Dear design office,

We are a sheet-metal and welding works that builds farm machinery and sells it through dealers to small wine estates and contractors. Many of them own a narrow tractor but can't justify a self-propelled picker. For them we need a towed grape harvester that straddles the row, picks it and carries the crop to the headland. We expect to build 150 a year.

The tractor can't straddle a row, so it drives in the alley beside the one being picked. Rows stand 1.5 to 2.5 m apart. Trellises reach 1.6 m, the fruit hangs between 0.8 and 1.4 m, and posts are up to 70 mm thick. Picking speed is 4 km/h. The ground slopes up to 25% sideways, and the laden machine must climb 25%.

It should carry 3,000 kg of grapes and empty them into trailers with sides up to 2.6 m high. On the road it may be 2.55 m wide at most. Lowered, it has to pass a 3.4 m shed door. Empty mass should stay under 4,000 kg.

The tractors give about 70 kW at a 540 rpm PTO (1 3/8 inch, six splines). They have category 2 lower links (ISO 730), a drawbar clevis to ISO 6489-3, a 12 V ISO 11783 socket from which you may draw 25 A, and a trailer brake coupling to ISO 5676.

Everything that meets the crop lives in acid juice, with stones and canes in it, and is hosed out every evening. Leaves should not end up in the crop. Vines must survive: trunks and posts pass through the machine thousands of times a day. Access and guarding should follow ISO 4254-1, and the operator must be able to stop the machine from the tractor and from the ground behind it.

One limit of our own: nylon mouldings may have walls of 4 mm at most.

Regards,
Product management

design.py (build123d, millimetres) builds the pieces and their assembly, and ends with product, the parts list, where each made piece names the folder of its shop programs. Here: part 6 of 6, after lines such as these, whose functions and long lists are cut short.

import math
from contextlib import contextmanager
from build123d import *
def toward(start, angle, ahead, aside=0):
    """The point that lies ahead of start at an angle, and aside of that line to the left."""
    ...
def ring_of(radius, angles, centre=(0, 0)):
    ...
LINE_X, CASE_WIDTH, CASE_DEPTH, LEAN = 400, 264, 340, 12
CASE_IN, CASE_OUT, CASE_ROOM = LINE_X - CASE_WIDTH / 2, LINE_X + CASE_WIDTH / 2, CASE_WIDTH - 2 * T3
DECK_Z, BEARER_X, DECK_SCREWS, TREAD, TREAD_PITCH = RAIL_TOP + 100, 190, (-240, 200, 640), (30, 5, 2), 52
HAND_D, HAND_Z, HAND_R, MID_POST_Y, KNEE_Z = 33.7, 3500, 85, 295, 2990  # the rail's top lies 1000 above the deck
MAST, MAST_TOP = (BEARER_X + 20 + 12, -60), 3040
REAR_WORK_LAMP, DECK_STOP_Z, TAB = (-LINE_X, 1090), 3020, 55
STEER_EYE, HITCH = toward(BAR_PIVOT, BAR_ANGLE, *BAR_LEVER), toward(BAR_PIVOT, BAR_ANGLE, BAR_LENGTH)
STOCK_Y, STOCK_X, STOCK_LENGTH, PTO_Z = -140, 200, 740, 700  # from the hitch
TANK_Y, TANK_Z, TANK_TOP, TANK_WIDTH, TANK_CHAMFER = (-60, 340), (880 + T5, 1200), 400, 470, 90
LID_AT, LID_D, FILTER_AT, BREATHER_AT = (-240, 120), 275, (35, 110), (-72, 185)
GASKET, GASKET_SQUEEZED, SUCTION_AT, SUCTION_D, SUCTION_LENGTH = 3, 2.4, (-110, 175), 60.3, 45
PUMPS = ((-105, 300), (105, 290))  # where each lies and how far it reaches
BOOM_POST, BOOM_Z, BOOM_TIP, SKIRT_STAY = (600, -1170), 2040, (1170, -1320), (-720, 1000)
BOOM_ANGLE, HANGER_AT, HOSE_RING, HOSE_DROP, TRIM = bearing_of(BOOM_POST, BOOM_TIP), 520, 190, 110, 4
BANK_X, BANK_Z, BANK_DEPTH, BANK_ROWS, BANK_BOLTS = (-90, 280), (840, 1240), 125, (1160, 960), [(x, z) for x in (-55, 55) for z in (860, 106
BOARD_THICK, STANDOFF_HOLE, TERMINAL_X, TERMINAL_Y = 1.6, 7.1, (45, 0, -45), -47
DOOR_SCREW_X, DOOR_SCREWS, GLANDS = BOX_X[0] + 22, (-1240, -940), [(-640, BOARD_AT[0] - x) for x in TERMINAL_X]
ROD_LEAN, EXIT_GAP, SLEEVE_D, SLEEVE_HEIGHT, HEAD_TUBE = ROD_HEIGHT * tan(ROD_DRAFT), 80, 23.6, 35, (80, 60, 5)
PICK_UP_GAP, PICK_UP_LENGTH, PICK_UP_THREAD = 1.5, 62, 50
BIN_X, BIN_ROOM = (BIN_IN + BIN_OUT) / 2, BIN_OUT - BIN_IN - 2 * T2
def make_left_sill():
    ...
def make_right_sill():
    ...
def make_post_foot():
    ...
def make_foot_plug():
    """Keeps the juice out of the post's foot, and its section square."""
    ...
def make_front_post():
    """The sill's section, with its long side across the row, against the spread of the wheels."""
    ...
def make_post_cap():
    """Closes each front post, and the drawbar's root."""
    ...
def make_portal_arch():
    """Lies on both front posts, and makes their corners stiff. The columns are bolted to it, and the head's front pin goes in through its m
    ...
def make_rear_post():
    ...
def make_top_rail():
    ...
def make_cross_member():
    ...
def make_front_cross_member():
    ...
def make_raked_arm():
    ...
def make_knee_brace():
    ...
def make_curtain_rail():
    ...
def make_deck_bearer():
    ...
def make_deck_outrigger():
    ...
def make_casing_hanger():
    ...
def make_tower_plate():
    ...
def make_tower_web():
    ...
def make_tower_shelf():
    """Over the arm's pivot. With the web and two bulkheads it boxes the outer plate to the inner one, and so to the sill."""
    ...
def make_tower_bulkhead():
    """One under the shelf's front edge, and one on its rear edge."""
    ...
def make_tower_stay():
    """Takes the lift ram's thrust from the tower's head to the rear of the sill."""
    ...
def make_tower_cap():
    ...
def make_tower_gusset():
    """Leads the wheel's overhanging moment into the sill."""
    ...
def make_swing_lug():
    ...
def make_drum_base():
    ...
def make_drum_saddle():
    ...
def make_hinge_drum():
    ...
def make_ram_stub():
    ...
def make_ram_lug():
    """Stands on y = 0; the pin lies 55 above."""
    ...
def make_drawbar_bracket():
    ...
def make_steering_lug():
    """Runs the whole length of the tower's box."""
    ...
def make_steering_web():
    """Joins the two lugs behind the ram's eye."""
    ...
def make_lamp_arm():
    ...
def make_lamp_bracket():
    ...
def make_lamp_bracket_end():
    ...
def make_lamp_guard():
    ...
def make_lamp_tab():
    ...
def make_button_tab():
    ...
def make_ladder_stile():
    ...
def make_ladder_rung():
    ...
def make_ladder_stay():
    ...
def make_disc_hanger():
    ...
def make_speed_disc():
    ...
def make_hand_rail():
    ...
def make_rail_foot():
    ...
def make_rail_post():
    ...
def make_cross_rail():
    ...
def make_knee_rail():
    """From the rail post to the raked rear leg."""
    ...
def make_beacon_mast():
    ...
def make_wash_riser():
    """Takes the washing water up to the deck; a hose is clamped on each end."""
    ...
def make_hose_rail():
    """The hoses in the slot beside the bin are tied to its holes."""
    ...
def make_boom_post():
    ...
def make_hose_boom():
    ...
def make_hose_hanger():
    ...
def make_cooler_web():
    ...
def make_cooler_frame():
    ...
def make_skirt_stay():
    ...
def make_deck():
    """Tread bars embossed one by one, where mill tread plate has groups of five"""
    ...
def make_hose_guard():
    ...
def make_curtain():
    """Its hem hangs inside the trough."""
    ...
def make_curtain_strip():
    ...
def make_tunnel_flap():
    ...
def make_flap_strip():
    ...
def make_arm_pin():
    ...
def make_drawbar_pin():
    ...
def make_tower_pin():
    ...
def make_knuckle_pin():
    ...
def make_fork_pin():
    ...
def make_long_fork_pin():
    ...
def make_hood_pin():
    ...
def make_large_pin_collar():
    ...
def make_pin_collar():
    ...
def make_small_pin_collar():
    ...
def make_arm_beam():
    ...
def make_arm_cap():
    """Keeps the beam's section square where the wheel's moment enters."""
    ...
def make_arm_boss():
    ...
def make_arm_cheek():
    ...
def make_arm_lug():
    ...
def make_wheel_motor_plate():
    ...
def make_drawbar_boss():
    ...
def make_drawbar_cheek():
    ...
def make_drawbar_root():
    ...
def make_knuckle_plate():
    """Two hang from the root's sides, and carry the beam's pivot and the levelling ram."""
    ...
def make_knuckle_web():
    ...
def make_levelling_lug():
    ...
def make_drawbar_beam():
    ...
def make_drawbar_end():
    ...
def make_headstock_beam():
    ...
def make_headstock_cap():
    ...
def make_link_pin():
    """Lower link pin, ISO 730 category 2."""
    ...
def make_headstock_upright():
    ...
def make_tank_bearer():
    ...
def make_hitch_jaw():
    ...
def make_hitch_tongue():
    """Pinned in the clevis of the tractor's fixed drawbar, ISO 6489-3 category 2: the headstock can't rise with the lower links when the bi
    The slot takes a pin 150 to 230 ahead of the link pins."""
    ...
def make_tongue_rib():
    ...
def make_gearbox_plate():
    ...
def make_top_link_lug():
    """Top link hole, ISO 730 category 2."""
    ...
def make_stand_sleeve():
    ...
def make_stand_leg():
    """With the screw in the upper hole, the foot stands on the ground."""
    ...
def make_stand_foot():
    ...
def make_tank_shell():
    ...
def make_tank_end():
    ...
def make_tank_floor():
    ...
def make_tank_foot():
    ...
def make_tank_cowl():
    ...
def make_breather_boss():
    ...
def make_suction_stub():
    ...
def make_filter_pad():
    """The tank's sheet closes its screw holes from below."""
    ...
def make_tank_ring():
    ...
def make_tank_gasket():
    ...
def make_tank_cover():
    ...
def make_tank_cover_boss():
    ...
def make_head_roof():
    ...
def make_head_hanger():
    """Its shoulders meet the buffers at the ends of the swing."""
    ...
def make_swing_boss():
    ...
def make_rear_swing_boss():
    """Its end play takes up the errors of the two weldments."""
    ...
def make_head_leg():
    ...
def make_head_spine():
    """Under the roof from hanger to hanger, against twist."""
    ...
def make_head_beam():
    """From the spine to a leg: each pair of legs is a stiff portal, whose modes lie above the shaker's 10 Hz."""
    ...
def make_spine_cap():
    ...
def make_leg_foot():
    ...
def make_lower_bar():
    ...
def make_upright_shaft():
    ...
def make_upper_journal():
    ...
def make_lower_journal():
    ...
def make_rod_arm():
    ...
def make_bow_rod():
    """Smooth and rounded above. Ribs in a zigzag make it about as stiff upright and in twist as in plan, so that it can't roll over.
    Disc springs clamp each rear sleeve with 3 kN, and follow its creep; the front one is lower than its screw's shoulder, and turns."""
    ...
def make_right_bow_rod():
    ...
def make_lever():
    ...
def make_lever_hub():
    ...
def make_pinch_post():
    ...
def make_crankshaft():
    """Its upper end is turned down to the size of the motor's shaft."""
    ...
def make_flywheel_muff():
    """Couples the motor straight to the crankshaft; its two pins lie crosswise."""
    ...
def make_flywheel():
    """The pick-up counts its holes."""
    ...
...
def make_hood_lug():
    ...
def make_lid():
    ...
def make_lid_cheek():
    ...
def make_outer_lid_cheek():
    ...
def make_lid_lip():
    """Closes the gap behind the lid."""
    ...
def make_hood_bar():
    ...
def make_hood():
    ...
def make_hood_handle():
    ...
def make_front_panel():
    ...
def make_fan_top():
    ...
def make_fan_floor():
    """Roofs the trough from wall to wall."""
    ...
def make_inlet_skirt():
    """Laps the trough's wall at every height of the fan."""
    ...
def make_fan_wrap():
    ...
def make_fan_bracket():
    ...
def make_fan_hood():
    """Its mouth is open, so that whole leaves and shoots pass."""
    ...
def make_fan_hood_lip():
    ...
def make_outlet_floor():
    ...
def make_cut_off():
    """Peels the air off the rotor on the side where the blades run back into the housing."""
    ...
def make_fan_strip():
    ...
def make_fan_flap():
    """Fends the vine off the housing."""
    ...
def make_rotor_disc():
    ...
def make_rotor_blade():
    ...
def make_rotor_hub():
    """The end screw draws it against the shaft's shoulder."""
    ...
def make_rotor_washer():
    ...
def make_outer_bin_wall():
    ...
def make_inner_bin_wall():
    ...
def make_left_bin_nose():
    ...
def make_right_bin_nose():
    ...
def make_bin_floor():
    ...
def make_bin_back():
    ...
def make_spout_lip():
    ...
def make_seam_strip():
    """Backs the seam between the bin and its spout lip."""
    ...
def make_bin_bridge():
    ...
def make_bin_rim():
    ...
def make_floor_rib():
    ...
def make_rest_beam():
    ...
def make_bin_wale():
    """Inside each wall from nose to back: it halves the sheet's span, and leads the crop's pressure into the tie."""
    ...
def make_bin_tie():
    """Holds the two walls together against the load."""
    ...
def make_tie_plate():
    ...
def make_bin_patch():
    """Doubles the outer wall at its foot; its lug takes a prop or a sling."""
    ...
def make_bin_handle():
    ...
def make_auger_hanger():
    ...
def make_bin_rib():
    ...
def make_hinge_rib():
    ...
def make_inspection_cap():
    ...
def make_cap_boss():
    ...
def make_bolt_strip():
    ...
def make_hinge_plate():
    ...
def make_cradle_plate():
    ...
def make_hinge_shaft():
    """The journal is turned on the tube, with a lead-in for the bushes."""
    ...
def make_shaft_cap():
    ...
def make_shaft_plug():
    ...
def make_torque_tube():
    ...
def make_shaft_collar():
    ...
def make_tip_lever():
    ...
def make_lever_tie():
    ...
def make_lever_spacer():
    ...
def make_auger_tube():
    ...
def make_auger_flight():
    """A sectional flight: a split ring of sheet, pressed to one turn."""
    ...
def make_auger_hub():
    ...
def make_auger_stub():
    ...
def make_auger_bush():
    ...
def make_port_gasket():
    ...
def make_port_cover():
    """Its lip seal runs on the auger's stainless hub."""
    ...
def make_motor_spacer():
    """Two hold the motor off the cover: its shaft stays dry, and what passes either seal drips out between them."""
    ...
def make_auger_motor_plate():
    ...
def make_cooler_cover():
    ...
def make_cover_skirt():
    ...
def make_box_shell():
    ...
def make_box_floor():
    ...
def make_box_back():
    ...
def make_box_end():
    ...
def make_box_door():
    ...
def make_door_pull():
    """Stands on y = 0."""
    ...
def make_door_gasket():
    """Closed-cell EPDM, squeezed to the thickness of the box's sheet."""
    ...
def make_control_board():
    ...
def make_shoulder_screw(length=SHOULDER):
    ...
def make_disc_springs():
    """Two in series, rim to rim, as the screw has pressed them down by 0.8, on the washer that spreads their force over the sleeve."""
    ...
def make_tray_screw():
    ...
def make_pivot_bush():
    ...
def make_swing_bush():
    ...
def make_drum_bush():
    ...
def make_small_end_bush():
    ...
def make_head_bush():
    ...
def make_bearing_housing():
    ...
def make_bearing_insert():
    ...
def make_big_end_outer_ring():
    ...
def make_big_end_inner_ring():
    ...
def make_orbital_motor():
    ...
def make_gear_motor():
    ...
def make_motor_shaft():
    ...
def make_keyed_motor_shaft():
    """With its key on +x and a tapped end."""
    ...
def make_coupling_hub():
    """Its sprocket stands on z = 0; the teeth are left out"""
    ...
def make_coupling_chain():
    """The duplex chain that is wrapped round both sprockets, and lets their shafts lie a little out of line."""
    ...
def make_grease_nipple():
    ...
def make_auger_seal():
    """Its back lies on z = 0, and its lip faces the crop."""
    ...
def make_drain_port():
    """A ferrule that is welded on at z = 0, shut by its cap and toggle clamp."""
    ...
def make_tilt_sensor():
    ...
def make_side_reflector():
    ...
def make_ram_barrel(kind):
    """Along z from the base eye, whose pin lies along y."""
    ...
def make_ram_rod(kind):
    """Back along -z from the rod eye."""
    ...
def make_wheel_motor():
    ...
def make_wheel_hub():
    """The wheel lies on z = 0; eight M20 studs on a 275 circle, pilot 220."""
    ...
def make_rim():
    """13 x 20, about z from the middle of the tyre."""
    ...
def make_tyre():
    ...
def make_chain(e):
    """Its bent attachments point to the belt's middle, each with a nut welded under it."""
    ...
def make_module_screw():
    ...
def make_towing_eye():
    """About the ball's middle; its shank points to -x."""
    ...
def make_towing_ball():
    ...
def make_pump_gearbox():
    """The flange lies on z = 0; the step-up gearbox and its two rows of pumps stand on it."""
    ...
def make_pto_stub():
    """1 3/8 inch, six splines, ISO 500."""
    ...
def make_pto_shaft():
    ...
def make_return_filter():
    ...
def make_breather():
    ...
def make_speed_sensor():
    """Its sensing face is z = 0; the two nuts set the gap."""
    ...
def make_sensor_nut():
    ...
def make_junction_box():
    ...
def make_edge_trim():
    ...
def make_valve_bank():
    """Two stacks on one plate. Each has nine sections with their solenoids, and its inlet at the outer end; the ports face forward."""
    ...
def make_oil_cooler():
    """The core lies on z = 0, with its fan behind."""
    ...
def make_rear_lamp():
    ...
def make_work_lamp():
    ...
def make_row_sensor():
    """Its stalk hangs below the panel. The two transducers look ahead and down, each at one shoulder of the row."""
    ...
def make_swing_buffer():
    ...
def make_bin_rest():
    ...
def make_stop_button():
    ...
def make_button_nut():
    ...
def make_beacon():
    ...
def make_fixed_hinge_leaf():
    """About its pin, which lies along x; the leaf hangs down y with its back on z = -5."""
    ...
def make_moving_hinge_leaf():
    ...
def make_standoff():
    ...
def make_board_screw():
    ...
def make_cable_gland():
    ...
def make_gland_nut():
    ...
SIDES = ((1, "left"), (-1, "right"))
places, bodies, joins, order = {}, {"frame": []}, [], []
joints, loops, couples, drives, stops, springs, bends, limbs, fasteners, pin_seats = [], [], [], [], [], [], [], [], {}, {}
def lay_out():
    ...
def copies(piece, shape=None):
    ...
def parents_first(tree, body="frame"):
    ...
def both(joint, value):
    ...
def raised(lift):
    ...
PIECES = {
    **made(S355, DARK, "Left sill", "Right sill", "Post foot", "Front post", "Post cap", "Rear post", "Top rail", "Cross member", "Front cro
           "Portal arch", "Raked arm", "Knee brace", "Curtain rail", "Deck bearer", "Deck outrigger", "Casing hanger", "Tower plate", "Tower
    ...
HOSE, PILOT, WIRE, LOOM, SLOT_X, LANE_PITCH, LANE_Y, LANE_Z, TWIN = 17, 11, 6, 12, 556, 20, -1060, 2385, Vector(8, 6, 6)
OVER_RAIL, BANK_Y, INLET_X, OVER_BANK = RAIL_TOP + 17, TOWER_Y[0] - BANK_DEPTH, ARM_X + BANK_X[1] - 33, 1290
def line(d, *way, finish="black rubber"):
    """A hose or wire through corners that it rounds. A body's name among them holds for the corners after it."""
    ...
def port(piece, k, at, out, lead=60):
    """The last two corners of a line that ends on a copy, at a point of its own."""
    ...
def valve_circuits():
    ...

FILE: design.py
def supply_lines():
    """Between the pump unit and the machine, hung in the boom's ring."""
    def ring(before, aside):
        return (*toward(BOOM_POST, BOOM_ANGLE, HANGER_AT - before, aside), BOOM_Z - HOSE_DROP)

    def unit_at(x, y, z):
        return (HITCH[0] + x, HITCH[1] + y, z)
    sleeve = [(720, -1085, 1500), (690, -1120, 1960), ring(150, 42), ring(-130, 42), (1330, -1500, 1680), (1270, -1700, 1400), "pump unit",
              unit_at(-50, 800, 1160)]
    lines = [line(100, *sleeve)]
    for x, y in ring_of(24, range(45, 360, 90)):
        pump = port("Pump gearbox", 0, (math.copysign(105, x) + 1.5 * y, 0, PUMPS[x > 0][1]), (0, 0, 1), 220)
        inlet, ahead = BANK_ROWS[x > 0] + 25 + 1.2 * y, BANK_Y - 100 - 1.6 * x + 0.8 * y
        lines.append(line(24, (INLET_X, BANK_Y, inlet), (INLET_X, ahead, inlet), (INLET_X - 20, ahead, OVER_BANK + 40), (740 + x, -1085 + y, 1400),
                          *[p if isinstance(p, str) else Vector(p) + (x, y, 0) for p in sleeve], *pump))
    # The return hose is 2300 long: its sag pays out as the hitch goes down. The supply lead and the brake hose are tied along it
    sag, ties = [(1200, -1500, 1630), (1310, -1430, 1310), (1050, -1600, 1180), (960, -1840, 1350)], [(15, -70, 50), (15, -20, -20), (15, -25, -25), (0, -5, -50)]
    back = [ring(260, -45), ring(-110, -52), *sag, "pump unit", unit_at(-60, 505, 1340)]
    cooler = [port("Oil cooler", 0, (x, y, -35), (0, math.copysign(1, y), 0), 150) for x, y in ((0, 178), (0, -178))]
    lines.append(line(50, *cooler[0][::-1], *back, *port("Return filter", 0, (-36.6, 98.4, 30), (-0.35, 0.94, 0), 110), finish="#3a3a3c rubber"))
    lines.append(line(50, (INLET_X, BANK_Y, BANK_ROWS[1] - 45), (INLET_X - 20, -1290, BANK_ROWS[1] - 45), *cooler[1]))
    lines.append(line(76, "pump unit", unit_at(*SUCTION_AT, TANK_Z[0] - SUCTION_LENGTH), unit_at(*SUCTION_AT, PTO_Z + 65)))
    lead = ["pump unit", unit_at(-160, -420, 950), unit_at(-70, -130, 1060), unit_at(-30, -100, 1350), unit_at(30, 230, 1410), unit_at(0, 520, 1335), "frame",
            *[Vector(p) + tie for p, tie in zip(sag, ties)][::-1], Vector(back[1]) + (0, 20, 34), Vector(back[0]) + (0, 20, 34), (640, -1105, 2020),
            (SLOT_X, -1100, 2020)]
    brake = [p if isinstance(p, str) else Vector(p) + (14, 0, 0) for p in lead]  # from the tractor's trailer brake coupling, ISO 5676
    lines.append(line(PILOT, *brake, (SLOT_X + 14, -1110, 1400), (680, -960, 1340), *port("Valve bank", 0, (245, BANK_ROWS[0] + 75, 105), (0, 1, 0))))
    return lines, lead


def wires(lead):
    def from_board(k):
        (x, y), rise = GLANDS[k], LANE_Y + 200 + LANE_PITCH * k
        return [*port("Control board", 0, (TERMINAL_X[k], TERMINAL_Y, 6), (0, -1, 0), 40)[::-1], (x, y, 950), (x, y, 795), (-CASE_OUT - 10, y, 795),
                (-CASE_OUT - 10, y, 1320), (-SLOT_X, rise, 2000), (-SLOT_X, rise, OVER_RAIL), (-SLOT_X, -640 + 14 * k, OVER_RAIL),
                (-255, -640 + 14 * k, OVER_RAIL), (-230, -640 + 14 * k, DECK_Z + 22)]

    def over(k):
        y = -640 + 14 * k
        return [(230, y, DECK_Z + 22), (255, y, OVER_RAIL), (SLOT_X + 14 * k, y, OVER_RAIL), (SLOT_X + 14 * k, LANE_Y - 30, OVER_RAIL)]

    def bank_socket(k):
        return port("Valve bank", 0, (230 + 30 * k, BANK_ROWS[0] + 75, 70), (0, 1, 0), 45)
    def socket(k):
        return port("Junction box", 0, (20 * k, 30, 24), (0, 1, 0), 90)[::-1]
    lines = [line(LOOM, *from_board(0), *over(0), *[p for p in lead[:6:-1]], "pump unit", *lead[5:0:-1]),
             line(LOOM, *from_board(1), *over(1), (SLOT_X + 14, LANE_Y - 30, 1300), (700, LANE_Y, 1280), *bank_socket(0)),
             line(LOOM, *from_board(2), *port("Junction box", 0, (0, 0, 40), (0, 0, 1), 80)),
             line(WIRE, *bank_socket(1)[::-1], *port("Oil cooler", 0, (0, 0, -135), (0, 0, -1))),
             line(WIRE, *port("Valve bank", 0, (245, BANK_ROWS[1] - 75, 105), (0, -1, 0), 40)[::-1], *port("Tilt sensor", 0, (0, 0, 30), (0, 0, 1), 45)),
             line(WIRE, *socket(-1), (-20, -495, 2570), (0, -900, 2570), *port("Row sensor", 0, (0, 0, 32), (0, 0, 1))),
             line(WIRE, *socket(0), (0, -495, 2590), (200, -880, 2590), *port("Work lamp", 0, (0, 0, -16), (0, 0, -1))),
             line(WIRE, *socket(1), (20, -200, 2375), (*MAST, 2365), (*MAST, MAST_TOP)),
             line(WIRE, *socket(-2), (-40, 100, 2460), (-100, 210, 2460), "head", *port("Speed sensor", 0, (0, 0, PICK_UP_LENGTH), (0, 0, 1))),
             line(WIRE, *socket(2), (-120, -300, 2434), (-120, 720, 2434), (-335, 800, 2330), (-335, 960, 2290), *port("Work lamp", 1, (0, 0, -16), (0, 0, -1))),
             line(WIRE, *port("Junction box", 0, (50, 0, 40), (0, 0, 1), 80)[::-1], (235, -500, 2535), (235, 150, 2535), (LINE_X - 25, MID_POST_Y - 15, 2560),
                  (LINE_X - 25, MID_POST_Y - 15, DECK_STOP_Z - 150), *port("Stop button", 2, (0, 0, -40), (0, 0, -1), 45))]
    for k, (s, _) in enumerate(SIDES):
        for n, (piece, back) in enumerate((("Rear lamp", -16), ("Stop button", -40))):
            x, y = s * (60 + 20 * n), 400 + 10 * n
            lines.append(line(WIRE, *socket(s * (3 + n)), (x, y, 2434), (x, y, 2280), (s * 465, y, 2280), (s * 465, y + 170, 2200), (s * 465, y + 170, 920),
                              (s * 690, y + 200, 900), (s * 690, y + 560, 790),
                              *port(piece, k, (0, 0, back), (0, 0, -1))))
    return lines


def cables():
    lines, lead = supply_lines()
    return [*lines, *valve_circuits(), *wires(lead)]


if __name__ == "__main__":
    road_wheels, link_pins = lay_out()
    assembly = Compound(children=[
        *copies("Left sill", make_left_sill()),  # Left sill
        *copies("Post foot", make_post_foot()),  # Post foot
        *copies("Foot plug", make_foot_plug()),  # Foot plug
        *copies("Front post", make_front_post()),  # Front post
        *copies("Post cap", make_post_cap()),  # Post cap
        *copies("Rear post", make_rear_post()),  # Rear post
        *copies("Top rail", make_top_rail()),  # Top rail
        *copies("Raked arm", make_raked_arm()),  # Raked arm
        *copies("Curtain rail", make_curtain_rail()),  # Curtain rail
        *copies("Hose rail", make_hose_rail()),  # Hose rail
        *copies("Chute tab", make_chute_tab()),  # Chute tab
        *copies("Casing hanger", make_casing_hanger()),  # Casing hanger
        *copies("Tower plate", make_tower_plate()),  # Tower plate
        *copies("Large pin collar", make_large_pin_collar()),  # Large pin collar
        *copies("Pin collar", make_pin_collar()),  # Pin collar
        *copies("Tower gusset", make_tower_gusset()),  # Tower gusset
        *copies("Tower web", make_tower_web()),  # Tower web
        *copies("Tower shelf", make_tower_shelf()),  # Tower shelf
        *copies("Tower bulkhead", make_tower_bulkhead()),  # Tower bulkhead
        *copies("Tower stay", make_tower_stay()),  # Tower stay
        *copies("Tower cap", make_tower_cap()),  # Tower cap
        *copies("Drum base", make_drum_base()),  # Drum base
        *copies("Drum saddle", make_drum_saddle()),  # Drum saddle
        *copies("Hinge drum", make_hinge_drum()),  # Hinge drum
        *copies("Ram stub", make_ram_stub()),  # Ram stub
        *copies("Ram lug", make_ram_lug()),  # Ram lug
        *copies("Lamp arm", make_lamp_arm()),  # Lamp arm
        *copies("Lamp bracket", make_lamp_bracket()),  # Lamp bracket
        *copies("Lamp bracket end", make_lamp_bracket_end()),  # Lamp bracket end
        *copies("Lamp guard", make_lamp_guard()),  # Lamp guard
        *copies("Lamp tab", make_lamp_tab()),  # Lamp tab
        *copies("Button tab", make_button_tab()),  # Button tab
        *copies("Hand rail", make_hand_rail()),  # Hand rail
        *copies("Rail foot", make_rail_foot()),  # Rail foot
        *copies("Rail post", make_rail_post()),  # Rail post
        *copies("Knee rail", make_knee_rail()),  # Knee rail
        *copies("Drawbar bracket", make_drawbar_bracket()),  # Drawbar bracket
        *copies("Steering lug", make_steering_lug()),  # Steering lug
        *copies("Steering web", make_steering_web()),  # Steering web
        *copies("Skirt stay", make_skirt_stay()),  # Skirt stay
        *copies("Boom post", make_boom_post()),  # Boom post
        *copies("Hose boom", make_hose_boom()),  # Hose boom
        *copies("Hose hanger", make_hose_hanger()),  # Hose hanger
        *copies("Cooler web", make_cooler_web()),  # Cooler web
        *copies("Cooler frame", make_cooler_frame()),  # Cooler frame
        *copies("Wash riser", make_wash_riser()),  # Wash riser
        *copies("Ladder stile", make_ladder_stile()),  # Ladder stile
        *copies("Ladder stay", make_ladder_stay()),  # Ladder stay
        *copies("Disc hanger", make_disc_hanger()),  # Disc hanger
        *copies("Ladder rung", make_ladder_rung()),  # Ladder rung
        *copies("Front cross member", make_front_cross_member()),  # Front cross member
        *copies("Portal arch", make_portal_arch()),  # Portal arch
        *copies("Cross member", make_cross_member()),  # Cross member
        *copies("Cross rail", make_cross_rail()),  # Cross rail
        *copies("Right sill", make_right_sill()),  # Right sill
        *copies("Swing lug", make_swing_lug()),  # Swing lug
        *copies("Knee brace", make_knee_brace()),  # Knee brace
        *copies("Deck bearer", make_deck_bearer()),  # Deck bearer
        *copies("Deck outrigger", make_deck_outrigger()),  # Deck outrigger
        *copies("Beacon mast", make_beacon_mast()),  # Beacon mast
        *copies("Drum bush", make_drum_bush()),  # Drum bush
        *copies("Grease nipple", make_grease_nipple()),  # Grease nipple
        *copies("Tilt sensor", make_tilt_sensor()),  # Tilt sensor
        *copies("Bin rest", make_bin_rest()),  # Bin rest
        *copies("Edge trim", make_edge_trim()),  # Edge trim
        *copies("Swing buffer", make_swing_buffer()),  # Swing buffer
        *copies("Head roof", make_head_roof()),  # Head roof
        *copies("Head hanger", make_head_hanger()),  # Head hanger
        *copies("Swing boss", make_swing_boss()),  # Swing boss
        *copies("Rear swing boss", make_rear_swing_boss()),  # Rear swing boss
        *copies("Pinch post", make_pinch_post()),  # Pinch post
        *copies("Head leg", make_head_leg()),  # Head leg
        *copies("Head spine", make_head_spine()),  # Head spine
        *copies("Spine cap", make_spine_cap()),  # Spine cap
        *copies("Head beam", make_head_beam()),  # Head beam
        *copies("Leg foot", make_leg_foot()),  # Leg foot
        *copies("Swing bush", make_swing_bush()),  # Swing bush
        *copies("Upright shaft", make_upright_shaft()),  # Upright shaft
        *copies("Rod arm", make_rod_arm()),  # Rod arm
        *copies("Upper journal", make_upper_journal()),  # Upper journal
        *copies("Lower journal", make_lower_journal()),  # Lower journal
        *copies("Lower bar", make_lower_bar()),  # Lower bar
        *copies("Bearing housing", make_bearing_housing()),  # Bearing housing
        *copies("Bearing insert", make_bearing_insert()),  # Bearing insert
        *copies("Crankshaft", make_crankshaft()),  # Crankshaft
        *copies("Eccentric", make_eccentric()),  # Eccentric
        *copies("Big end outer ring", make_big_end_outer_ring()),  # Big end outer ring
        *copies("Big end inner ring", make_big_end_inner_ring()),  # Big end inner ring
        *copies("Bearing keeper", make_bearing_keeper()),  # Bearing keeper
        *copies("Connecting rod", make_connecting_rod()),  # Connecting rod
        *copies("Big end cover", make_big_end_cover()),  # Big end cover
        *copies("Small end bush", make_small_end_bush()),  # Small end bush
        *copies("Lever hub", make_lever_hub()),  # Lever hub
        *copies("Lever", make_lever()),  # Lever
        *copies("Shoulder screw", make_shoulder_screw()),  # Shoulder screw
        *copies("Gear wheel", make_gear_wheel()),  # Gear wheel
        *copies("Pinch ram barrel", make_ram_barrel("Pinch")),  # Pinch ram barrel
        *copies("Pinch ram rod", make_ram_rod("Pinch")),  # Pinch ram rod
        *copies("Drive bridge", make_drive_bridge()),  # Drive bridge
        *copies("Flywheel muff", make_flywheel_muff()),  # Flywheel muff
        *copies("Flywheel", make_flywheel()),  # Flywheel
        *copies("Motor stool", make_motor_stool()),  # Motor stool
        *copies("Gear motor", make_gear_motor()),  # Gear motor
        *copies("Gear motor shaft", make_keyed_motor_shaft()),  # Gear motor shaft
        *copies("Speed sensor", make_speed_sensor()),  # Speed sensor
        *copies("Sensor nut", make_sensor_nut()),  # Sensor nut
        *copies("Pinion", make_pinion()),  # Pinion
        *copies("Pale bow rod", make_bow_rod()),  # Pale bow rod
        *copies("Right bow rod", make_right_bow_rod()),  # Right bow rod
        *copies("Pale right bow rod", make_right_bow_rod()),  # Pale right bow rod
        *copies("Bow rod", make_bow_rod()),  # Bow rod
        *copies("Rod screw", make_shoulder_screw(SLEEVE_HEIGHT)),  # Rod screw
        *copies("Disc springs", make_disc_springs()),  # Disc springs
        *copies("Fork pin", make_fork_pin()),  # Fork pin
        *copies("Column wall", make_column_wall()),  # Column wall
        *copies("Inner trough wall", make_inner_trough_wall()),  # Inner trough wall

        *copies("Inner head plate", make_inner_head_plate()),  # Inner head plate
        *copies("Jack lug", make_jack_lug()),  # Jack lug
        *copies("Tail bearing pad", make_tail_bearing_pad()),  # Tail bearing pad
        *copies("Jack anvil", make_jack_anvil()),  # Jack anvil
        *copies("Head bearing pad", make_head_bearing_pad()),  # Head bearing pad
        *copies("Panel pad", make_panel_pad()),  # Panel pad
        *copies("Tray rail", make_tray_rail()),  # Tray rail
        *copies("Gutter end", make_gutter_end()),  # Gutter end
        *copies("Ground guard", make_ground_guard()),  # Ground guard
        *copies("Right ground guard", make_right_ground_guard()),  # Right ground guard
        *copies("Toe plate", make_toe_plate()),  # Toe plate
        *copies("Toe skid", make_toe_skid()),  # Toe skid
        *copies("Column front", make_column_front()),  # Column front
        *copies("Column back", make_column_back()),  # Column back
        *copies("Stay pad", make_stay_pad()),  # Stay pad
        *copies("Head back", make_head_back()),  # Head back
        *copies("Tail shield", make_tail_shield()),  # Tail shield
        *copies("Tail bumper", make_tail_bumper()),  # Tail bumper
        *copies("Drain port", make_drain_port()),  # Drain port
        *copies("Chute", make_chute()),  # Chute
        *copies("Chute ledge", make_chute_ledge()),  # Chute ledge
        *copies("Chute stay", make_chute_stay()),  # Chute stay
        *copies("Apron bar", make_apron_bar()),  # Apron bar
        *copies("Chute apron", make_chute_apron()),  # Chute apron
        *copies("Apron strip", make_apron_strip()),  # Apron strip
        *copies("Window frame", make_window_frame()),  # Window frame
        *copies("Window pane", make_window_pane()),  # Window pane
        *copies("Column band", make_column_band()),  # Column band
        *copies("Column eye", make_column_eye()),  # Column eye
        *copies("Vent flap", make_vent_flap()),  # Vent flap
        *copies("Prow rib", make_prow_rib()),  # Prow rib
        *copies("Prow stay", make_prow_stay()),  # Prow stay
        *copies("Prow cap", make_prow_cap()),  # Prow cap
        *copies("Prow", make_prow()),  # Prow
        *copies("Inner corner guide", make_inner_corner_guide()),  # Inner corner guide
        *copies("Outer corner guide", make_outer_corner_guide()),  # Outer corner guide
        *copies("Corner liner", make_corner_liner()),  # Corner liner
        *copies("Outer corner liner", make_outer_corner_liner()),  # Outer corner liner
        *copies("Wear rail", make_wear_rail()),  # Wear rail
        *copies("Liner", make_liner()),  # Liner
        *copies("Outer liner", make_outer_liner()),  # Outer liner
        *copies("Divider", make_divider()),  # Divider
        *copies("Divider rib", make_divider_rib()),  # Divider rib
        *copies("Casing tie", make_casing_tie()),  # Casing tie
        *copies("Sprocket hub", make_sprocket_hub()),  # Sprocket hub
        *copies("Sprocket", make_sprocket()),  # Sprocket
        *copies("Tail shaft", make_tail_shaft()),  # Tail shaft
        *copies("Chain", make_chain(1)),  # Chain
        *copies("Right chain", make_chain(-1)),  # Right chain
        *copies("Belt module", make_belt_module()),  # Belt module
        *copies("Module screw", make_module_screw()),  # Module screw
        *copies("Outer trough wall", make_outer_trough_wall()),  # Outer trough wall
        *copies("Outer head plate", make_outer_head_plate()),  # Outer head plate
        *copies("Casing ledge", make_casing_ledge()),  # Casing ledge
        *copies("Corner ledge", make_corner_ledge()),  # Corner ledge
        *copies("Short ledge", make_short_ledge()),  # Short ledge
        *copies("Head boss", make_head_boss()),  # Head boss
        *copies("Head doubler", make_head_doubler()),  # Head doubler
        *copies("Head bush", make_head_bush()),  # Head bush
        *copies("Hanger pad", make_hanger_pad()),  # Hanger pad
        *copies("Tail flap", make_tail_flap()),  # Tail flap
        *copies("Tail strip", make_tail_strip()),  # Tail strip
        *copies("Left tray", make_left_tray()),  # Left tray
        *copies("Tray screw", make_tray_screw()),  # Tray screw
        *copies("Right tray", make_right_tray()),  # Right tray
        *copies("Head shaft", make_head_shaft()),  # Head shaft
        *copies("Coupling hub", make_coupling_hub()),  # Coupling hub
        *copies("Coupling chain", make_coupling_chain()),  # Coupling chain
        *copies("Drive shaft", make_drive_shaft()),  # Drive shaft
        *copies("Drive shaft arm", make_drive_shaft_arm()),  # Drive shaft arm
        *copies("Drive bar", make_drive_bar()),  # Drive bar
        *copies("Drive motor plate", make_drive_motor_plate()),  # Drive motor plate
        *copies("Hood ram lug", make_hood_ram_lug()),  # Hood ram lug
        *copies("Small pin collar", make_small_pin_collar()),  # Small pin collar
        *copies("Drive bar end", make_drive_bar_end()),  # Drive bar end
        *copies("Head tie", make_head_tie()),  # Head tie
        *copies("Head tie end", make_head_tie_end()),  # Head tie end
        *copies("Orbital motor", make_orbital_motor()),  # Orbital motor
        *copies("Orbital motor shaft", make_motor_shaft()),  # Orbital motor shaft
        *copies("Front panel", make_front_panel()),  # Front panel
        *copies("Row sensor", make_row_sensor()),  # Row sensor
        *copies("Work lamp", make_work_lamp()),  # Work lamp
        *copies("Hood ram barrel", make_ram_barrel("Hood")),  # Hood ram barrel
        *copies("Hood ram rod", make_ram_rod("Hood")),  # Hood ram rod
        *copies("Hood pin", make_hood_pin()),  # Hood pin
        *copies("Hood bar", make_hood_bar()),  # Hood bar
        *copies("Hood lug", make_hood_lug()),  # Hood lug
        *copies("Lid cheek", make_lid_cheek()),  # Lid cheek
        *copies("Lid", make_lid()),  # Lid
        *copies("Outer lid cheek", make_outer_lid_cheek()),  # Outer lid cheek
        *copies("Lid lip", make_lid_lip()),  # Lid lip
        *copies("Fixed hinge leaf", make_fixed_hinge_leaf()),  # Fixed hinge leaf
        *copies("Moving hinge leaf", make_moving_hinge_leaf()),  # Moving hinge leaf
        *copies("Hood", make_hood()),  # Hood
        *copies("Hood handle", make_hood_handle()),  # Hood handle
        *copies("Curtain", make_curtain()),  # Curtain
        *copies("Curtain strip", make_curtain_strip()),  # Curtain strip
        *copies("Tunnel flap", make_tunnel_flap()),  # Tunnel flap
        *copies("Flap strip", make_flap_strip()),  # Flap strip
        *copies("Fan floor", make_fan_floor()),  # Fan floor
        *copies("Inlet skirt", make_inlet_skirt()),  # Inlet skirt
        *copies("Fan wrap", make_fan_wrap()),  # Fan wrap
        *copies("Fan top", make_fan_top()),  # Fan top
        *copies("Fan bracket", make_fan_bracket()),  # Fan bracket
        *copies("Rotor hub", make_rotor_hub()),  # Rotor hub
        *copies("Rotor disc", make_rotor_disc()),  # Rotor disc
        *copies("Rotor blade", make_rotor_blade()),  # Rotor blade
        *copies("Fan hood", make_fan_hood()),  # Fan hood
        *copies("Fan hood lip", make_fan_hood_lip()),  # Fan hood lip
        *copies("Outlet floor", make_outlet_floor()),  # Outlet floor
        *copies("Cut off", make_cut_off()),  # Cut off
        *copies("Fan flap", make_fan_flap()),  # Fan flap
        *copies("Fan strip", make_fan_strip()),  # Fan strip
        *copies("Rotor washer", make_rotor_washer()),  # Rotor washer
        *copies("Hose guard", make_hose_guard()),  # Hose guard
        *copies("Rear lamp", make_rear_lamp()),  # Rear lamp
        *copies("Side reflector", make_side_reflector()),  # Side reflector
        *copies("Stop button", make_stop_button()),  # Stop button
        *copies("Button nut", make_button_nut()),  # Button nut
        *copies("Junction box", make_junction_box()),  # Junction box
        *copies("Deck", make_deck()),  # Deck
        *copies("Beacon", make_beacon()),  # Beacon
        *copies("Speed disc", make_speed_disc()),  # Speed disc
        *copies("Arm beam", make_arm_beam()),  # Arm beam
        *copies("Arm cheek", make_arm_cheek()),  # Arm cheek
        *copies("Arm boss", make_arm_boss()),  # Arm boss
        *copies("Arm cap", make_arm_cap()),  # Arm cap
        *copies("Arm lug", make_arm_lug()),  # Arm lug
        *copies("Wheel motor plate", make_wheel_motor_plate()),  # Wheel motor plate
        *copies("Pivot bush", make_pivot_bush()),  # Pivot bush
        *copies("Arm pin", make_arm_pin()),  # Arm pin
        *copies("Lift ram barrel", make_ram_barrel("Lift")),  # Lift ram barrel
        *copies("Lift ram rod", make_ram_rod("Lift")),  # Lift ram rod
        *copies("Tower pin", make_tower_pin()),  # Tower pin
        *copies("Wheel motor", make_wheel_motor()),  # Wheel motor
        *copies("Wheel hub", make_wheel_hub()),  # Wheel hub
        *copies("Rim", make_rim()),  # Rim
        *copies("Tyre", make_tyre()),  # Tyre
        *copies("Inner bin wall", make_inner_bin_wall()),  # Inner bin wall
        *copies("Bolt strip", make_bolt_strip()),  # Bolt strip
        *copies("Left bin nose", make_left_bin_nose()),  # Left bin nose
        *copies("Bin floor", make_bin_floor()),  # Bin floor
        *copies("Bin back", make_bin_back()),  # Bin back
        *copies("Seam strip", make_seam_strip()),  # Seam strip
        *copies("Bin bridge", make_bin_bridge()),  # Bin bridge
        *copies("Bin rim", make_bin_rim()),  # Bin rim
        *copies("Bin wale", make_bin_wale()),  # Bin wale
        *copies("Tie plate", make_tie_plate()),  # Tie plate
        *copies("Bin tie", make_bin_tie()),  # Bin tie
        *copies("Rest beam", make_rest_beam()),  # Rest beam
        *copies("Floor rib", make_floor_rib()),  # Floor rib
        *copies("Inspection cap", make_inspection_cap()),  # Inspection cap
        *copies("Cap boss", make_cap_boss()),  # Cap boss
        *copies("Bin handle", make_bin_handle()),  # Bin handle
        *copies("Auger hanger", make_auger_hanger()),  # Auger hanger
        *copies("Outer bin wall", make_outer_bin_wall()),  # Outer bin wall
        *copies("Bin rib", make_bin_rib()),  # Bin rib
        *copies("Bin patch", make_bin_patch()),  # Bin patch
        *copies("Spout lip", make_spout_lip()),  # Spout lip
        *copies("Auger bush", make_auger_bush()),  # Auger bush
        *copies("Hinge shaft", make_hinge_shaft()),  # Hinge shaft
        *copies("Shaft plug", make_shaft_plug()),  # Shaft plug
        *copies("Hinge plate", make_hinge_plate()),  # Hinge plate
        *copies("Cradle plate", make_cradle_plate()),  # Cradle plate
        *copies("Torque tube", make_torque_tube()),  # Torque tube
        *copies("Shaft cap", make_shaft_cap()),  # Shaft cap
        *copies("Hinge rib", make_hinge_rib()),  # Hinge rib
        *copies("Lever tie", make_lever_tie()),  # Lever tie
        *copies("Tip lever", make_tip_lever()),  # Tip lever
        *copies("Lever spacer", make_lever_spacer()),  # Lever spacer
        *copies("Auger tube", make_auger_tube()),  # Auger tube
        *copies("Auger hub", make_auger_hub()),  # Auger hub
        *copies("Auger flight", make_auger_flight()),  # Auger flight
        *copies("Auger stub", make_auger_stub()),  # Auger stub
        *copies("Auger motor plate", make_auger_motor_plate()),  # Auger motor plate
        *copies("Port gasket", make_port_gasket()),  # Port gasket
        *copies("Motor spacer", make_motor_spacer()),  # Motor spacer
        *copies("Port cover", make_port_cover()),  # Port cover
        *copies("Auger seal", make_auger_seal()),  # Auger seal
        *copies("Shaft collar", make_shaft_collar()),  # Shaft collar
        *copies("Tip ram barrel", make_ram_barrel("Tip")),  # Tip ram barrel
        *copies("Tip ram rod", make_ram_rod("Tip")),  # Tip ram rod
        *copies("Right bin nose", make_right_bin_nose()),  # Right bin nose
        *copies("Box shell", make_box_shell()),  # Box shell
        *copies("Box floor", make_box_floor()),  # Box floor
        *copies("Box back", make_box_back()),  # Box back
        *copies("Box end", make_box_end()),  # Box end
        *copies("Standoff", make_standoff()),  # Standoff
        *copies("Control board", make_control_board()),  # Control board
        *copies("Board screw", make_board_screw()),  # Board screw
        *copies("Cable gland", make_cable_gland()),  # Cable gland
        *copies("Gland nut", make_gland_nut()),  # Gland nut
        *copies("Box door", make_box_door()),  # Box door
        *copies("Door pull", make_door_pull()),  # Door pull
        *copies("Door gasket", make_door_gasket()),  # Door gasket
        *copies("Drawbar root", make_drawbar_root()),  # Drawbar root
        *copies("Knuckle plate", make_knuckle_plate()),  # Knuckle plate
        *copies("Knuckle web", make_knuckle_web()),  # Knuckle web
        *copies("Levelling lug", make_levelling_lug()),  # Levelling lug
        *copies("Drawbar beam", make_drawbar_beam()),  # Drawbar beam
        *copies("Drawbar end", make_drawbar_end()),  # Drawbar end
        *copies("Drawbar cheek", make_drawbar_cheek()),  # Drawbar cheek
        *copies("Drawbar boss", make_drawbar_boss()),  # Drawbar boss
        *copies("Towing eye", make_towing_eye()),  # Towing eye
        *copies("Towing ball", make_towing_ball()),  # Towing ball
        *copies("Drawbar pin", make_drawbar_pin()),  # Drawbar pin
        *copies("Knuckle pin", make_knuckle_pin()),  # Knuckle pin
        *copies("Steering ram barrel", make_ram_barrel("Steering")),  # Steering ram barrel
        *copies("Steering ram rod", make_ram_rod("Steering")),  # Steering ram rod
        *copies("Levelling ram barrel", make_ram_barrel("Levelling")),  # Levelling ram barrel
        *copies("Levelling ram rod", make_ram_rod("Levelling")),  # Levelling ram rod
        *copies("Long fork pin", make_long_fork_pin()),  # Long fork pin
        *copies("Valve bank", make_valve_bank()),  # Valve bank
        *copies("Oil cooler", make_oil_cooler()),  # Oil cooler
        *copies("Cooler cover", make_cooler_cover()),  # Cooler cover
        *copies("Cover skirt", make_cover_skirt()),  # Cover skirt
        *copies("Headstock beam", make_headstock_beam()),  # Headstock beam
        *copies("Hitch jaw", make_hitch_jaw()),  # Hitch jaw
        *copies("Hitch tongue", make_hitch_tongue()),  # Hitch tongue
        *copies("Tongue rib", make_tongue_rib()),  # Tongue rib
        *copies("Headstock cap", make_headstock_cap()),  # Headstock cap
        *copies("Link pin", make_link_pin()),  # Link pin
        *copies("Headstock upright", make_headstock_upright()),  # Headstock upright
        *copies("Stand sleeve", make_stand_sleeve()),  # Stand sleeve
        *copies("Tank bearer", make_tank_bearer()),  # Tank bearer
        *copies("Gearbox plate", make_gearbox_plate()),  # Gearbox plate
        *copies("Top link lug", make_top_link_lug()),  # Top link lug
        *copies("Stand foot", make_stand_foot()),  # Stand foot
        *copies("Stand leg", make_stand_leg()),  # Stand leg
        *copies("Pump gearbox", make_pump_gearbox()),  # Pump gearbox
        *copies("PTO stub", make_pto_stub()),  # PTO stub
        *copies("PTO shaft", make_pto_shaft()),  # PTO shaft
        *copies("Tank floor", make_tank_floor()),  # Tank floor
        *copies("Tank foot", make_tank_foot()),  # Tank foot
        *copies("Tank shell", make_tank_shell()),  # Tank shell
        *copies("Tank end", make_tank_end()),  # Tank end
        *copies("Tank cowl", make_tank_cowl()),  # Tank cowl
        *copies("Breather boss", make_breather_boss()),  # Breather boss
        *copies("Suction stub", make_suction_stub()),  # Suction stub
        *copies("Tank ring", make_tank_ring()),  # Tank ring
        *copies("Filter pad", make_filter_pad()),  # Filter pad
        *copies("Tank gasket", make_tank_gasket()),  # Tank gasket
        *copies("Tank cover", make_tank_cover()),  # Tank cover
        *copies("Tank cover boss", make_tank_cover_boss()),  # Tank cover boss
        *copies("Return filter", make_return_filter()),  # Return filter
        *copies("Breather", make_breather()),  # Breather
        *copies("Rivet nut M8"),  # Rivet nut M8
        *copies("Bolt M12x25"),  # Bolt M12x25
        *copies("Bolt M10x35"),  # Bolt M10x35
        *copies("Lock nut M10"),  # Lock nut M10
        *copies("Bolt M10x25"),  # Bolt M10x25
        *copies("Button screw M6x12"),  # Button screw M6x12
        *copies("Spring pin 10x60"),  # Spring pin 10x60
        *copies("Spring pin 10x50"),  # Spring pin 10x50
        *copies("Weld nut M10"),  # Weld nut M10
        *copies("Weld nut M12"),  # Weld nut M12
        *copies("Bolt M12x35"),  # Bolt M12x35
        *copies("Spring pin 8x50"),  # Spring pin 8x50
        *copies("Weld nut M8"),  # Weld nut M8
        *copies("Button screw M8x25"),  # Button screw M8x25
        *copies("Nut M10"),  # Nut M10
        *copies("Weld nut M6"),  # Weld nut M6
        *copies("Button screw M6x16"),  # Button screw M6x16
        *copies("Bolt M10x20"),  # Bolt M10x20
        *copies("Bolt M12x20"),  # Bolt M12x20
        *copies("Lock nut M8"),  # Lock nut M8
        *copies("Spring pin 4x28"),  # Spring pin 4x28
        *copies("Rivet nut M6"),  # Rivet nut M6
        *copies("Button screw M8x20"),  # Button screw M8x20
        *copies("Bolt M8x16"),  # Bolt M8x16
        *copies("Lock nut M6"),  # Lock nut M6
        *copies("Washer M8"),  # Washer M8
        *copies("Spring pin 8x70"),  # Spring pin 8x70
        *copies("Bolt M16x45"),  # Bolt M16x45
        *copies("Nut M20"),  # Nut M20
        *copies("Button screw M10x25"),  # Button screw M10x25
        *copies("Button screw M6x25"),  # Button screw M6x25
        *copies("Spring pin 8x100"),  # Spring pin 8x100
        *copies("Sealing washer M10"),  # Sealing washer M10
        *copies("Rivet nut M10"),  # Rivet nut M10
        *copies("Bolt M12x70"),  # Bolt M12x70
        *copies("Button screw M6x30"),  # Button screw M6x30
        *copies("Bolt M10x130"),  # Bolt M10x130
        *copies("Button screw M6x20"),  # Button screw M6x20
    ])
    product = {
        "name": "Towed grape harvester",
        "yearly": 150,
        "pieces": {**PIECES, **{name: entry for name, (entry, _, _) in fasteners.items()}},
        "bodies": bodies, "joins": joins, "joints": parents_first(joints), "loops": loops, "couples": couples, "stops": stops, "springs": springs,
        "bends": bends, "limbs": limbs, "drives": drives, "order": order,
        # Supply: 12 V, 25 A from the tractor's ISO 11783 socket, with the CAN pair of the cab's joystick and the two wires of the cab's stop button,
        #   through the first gland to J1 of the control board.
        # +12 V, fused at 25 A: the board's 5 V regulator (0.1 A: controller, CAN transceiver) and the cooler's fan; fused again at 7.5 A: lamps and sensors.
        # +12 V behind the stop relay, whose coil is fed through a 2 A fuse and four buttons in series (cab, deck, two at the rear), normally closed:
        #   the dump valve (1.5 A) and the bank's solenoids (6 A). With a button pressed the oil goes back to the tank, the wheel motors freewheel
        #   and the holding valves keep the rams.
        # J2, valve loom: switched 12 V and CAN to the bank's own drivers; low-side switches for the dump valve and the cooler's fan (7.5 A).
        #   The bank's inputs read the inclinometer, the steering, levelling, lift and tip rams' position sensors and the wheel motors' speed sensors.
        #   The controller levels the frame, across with the wheels' lifts and lengthwise with the drawbar's beam,
        #   and tips only when it stands level, a full bin at a time.
        # J3, frame loom, to the junction box: low-side switches for the beacon (0.8 A), the work lamps (3 A) and the rear lamps (0.5 A);
        #   inputs for the row sensor and the shaker's speed sensor; the stop buttons' loop.
        # Oil: tank, pumps, sleeved bundle, valve bank, two hoses to each ram and motor, cooler, return filter, tank; brake and drain lines to the wheels.
        #   200 bar with relief at 220; the wheels work at 350, the pinch rams at 50, the conveyors at 40 and the hood ram at 30.
        #   Without the PTO the wheel motors freewheel for the road. The tractor's pedal works their brakes through the brake hose;
        #   if that parts, the bank's brake valve applies them from its accumulator.
        # Hose ends, hose clips, cable ties and the road lights' own seven-pin lead are left out
        "cables": cables(),
        # While a bin tips, the hitch pulls upward: the headstock's tongue, pinned to the tractor's fixed drawbar, holds it down.
        "stands": False, "mounted": link_pins,
        "carries": [{"on": ["Deck-1"], "newtons": 1000}, {"on": ["Ladder rung-3"], "newtons": 1500}],
        "tools": [{"on": f"Bin floor-{k}", "at": [s * BIN_X, 150, 1900], "payload_kg": 1500} for k, s in ((1, 1), (2, -1))],
        "rolls": {"along": [0, -1, 0], "wheels": road_wheels},
        "show": [
            {"move": {"roll": 1200, "pto": 1800, "crank": 1440, "conveyor": 720, **both("fan", 1800), **both("auger", 720), "left pinch": 6, "right pinch": -6,
                      **both("tray", 40)}, "seconds": 2.5, "steady": True},
            {"move": {**raised(22), **both("tray", 0), "drawbar": -25, "hitch.turn": 25}, "seconds": 1},
            {"move": both("bin", 100), "seconds": 1.5},
            {"move": {**both("bin", 0), **raised(0), "drawbar": 0, "hitch.turn": 0}, "seconds": 1.2},
            {"move": {"hood": 60}, "seconds": 0.6},
        ],
        "spec": {"grams": 3300000, "size": [None, None, 3517], "volts": 12,
                 "flows": [{"of": "oil", "bar": 0.3, "in": [HITCH[0] + FILTER_AT[0], HITCH[1] + FILTER_AT[1], 1020], "bore": 50,
                            "out": [HITCH[0] + SUCTION_AT[0], HITCH[1] + SUCTION_AT[1], TANK_Z[0] - SUCTION_LENGTH + 5]}]},
    }
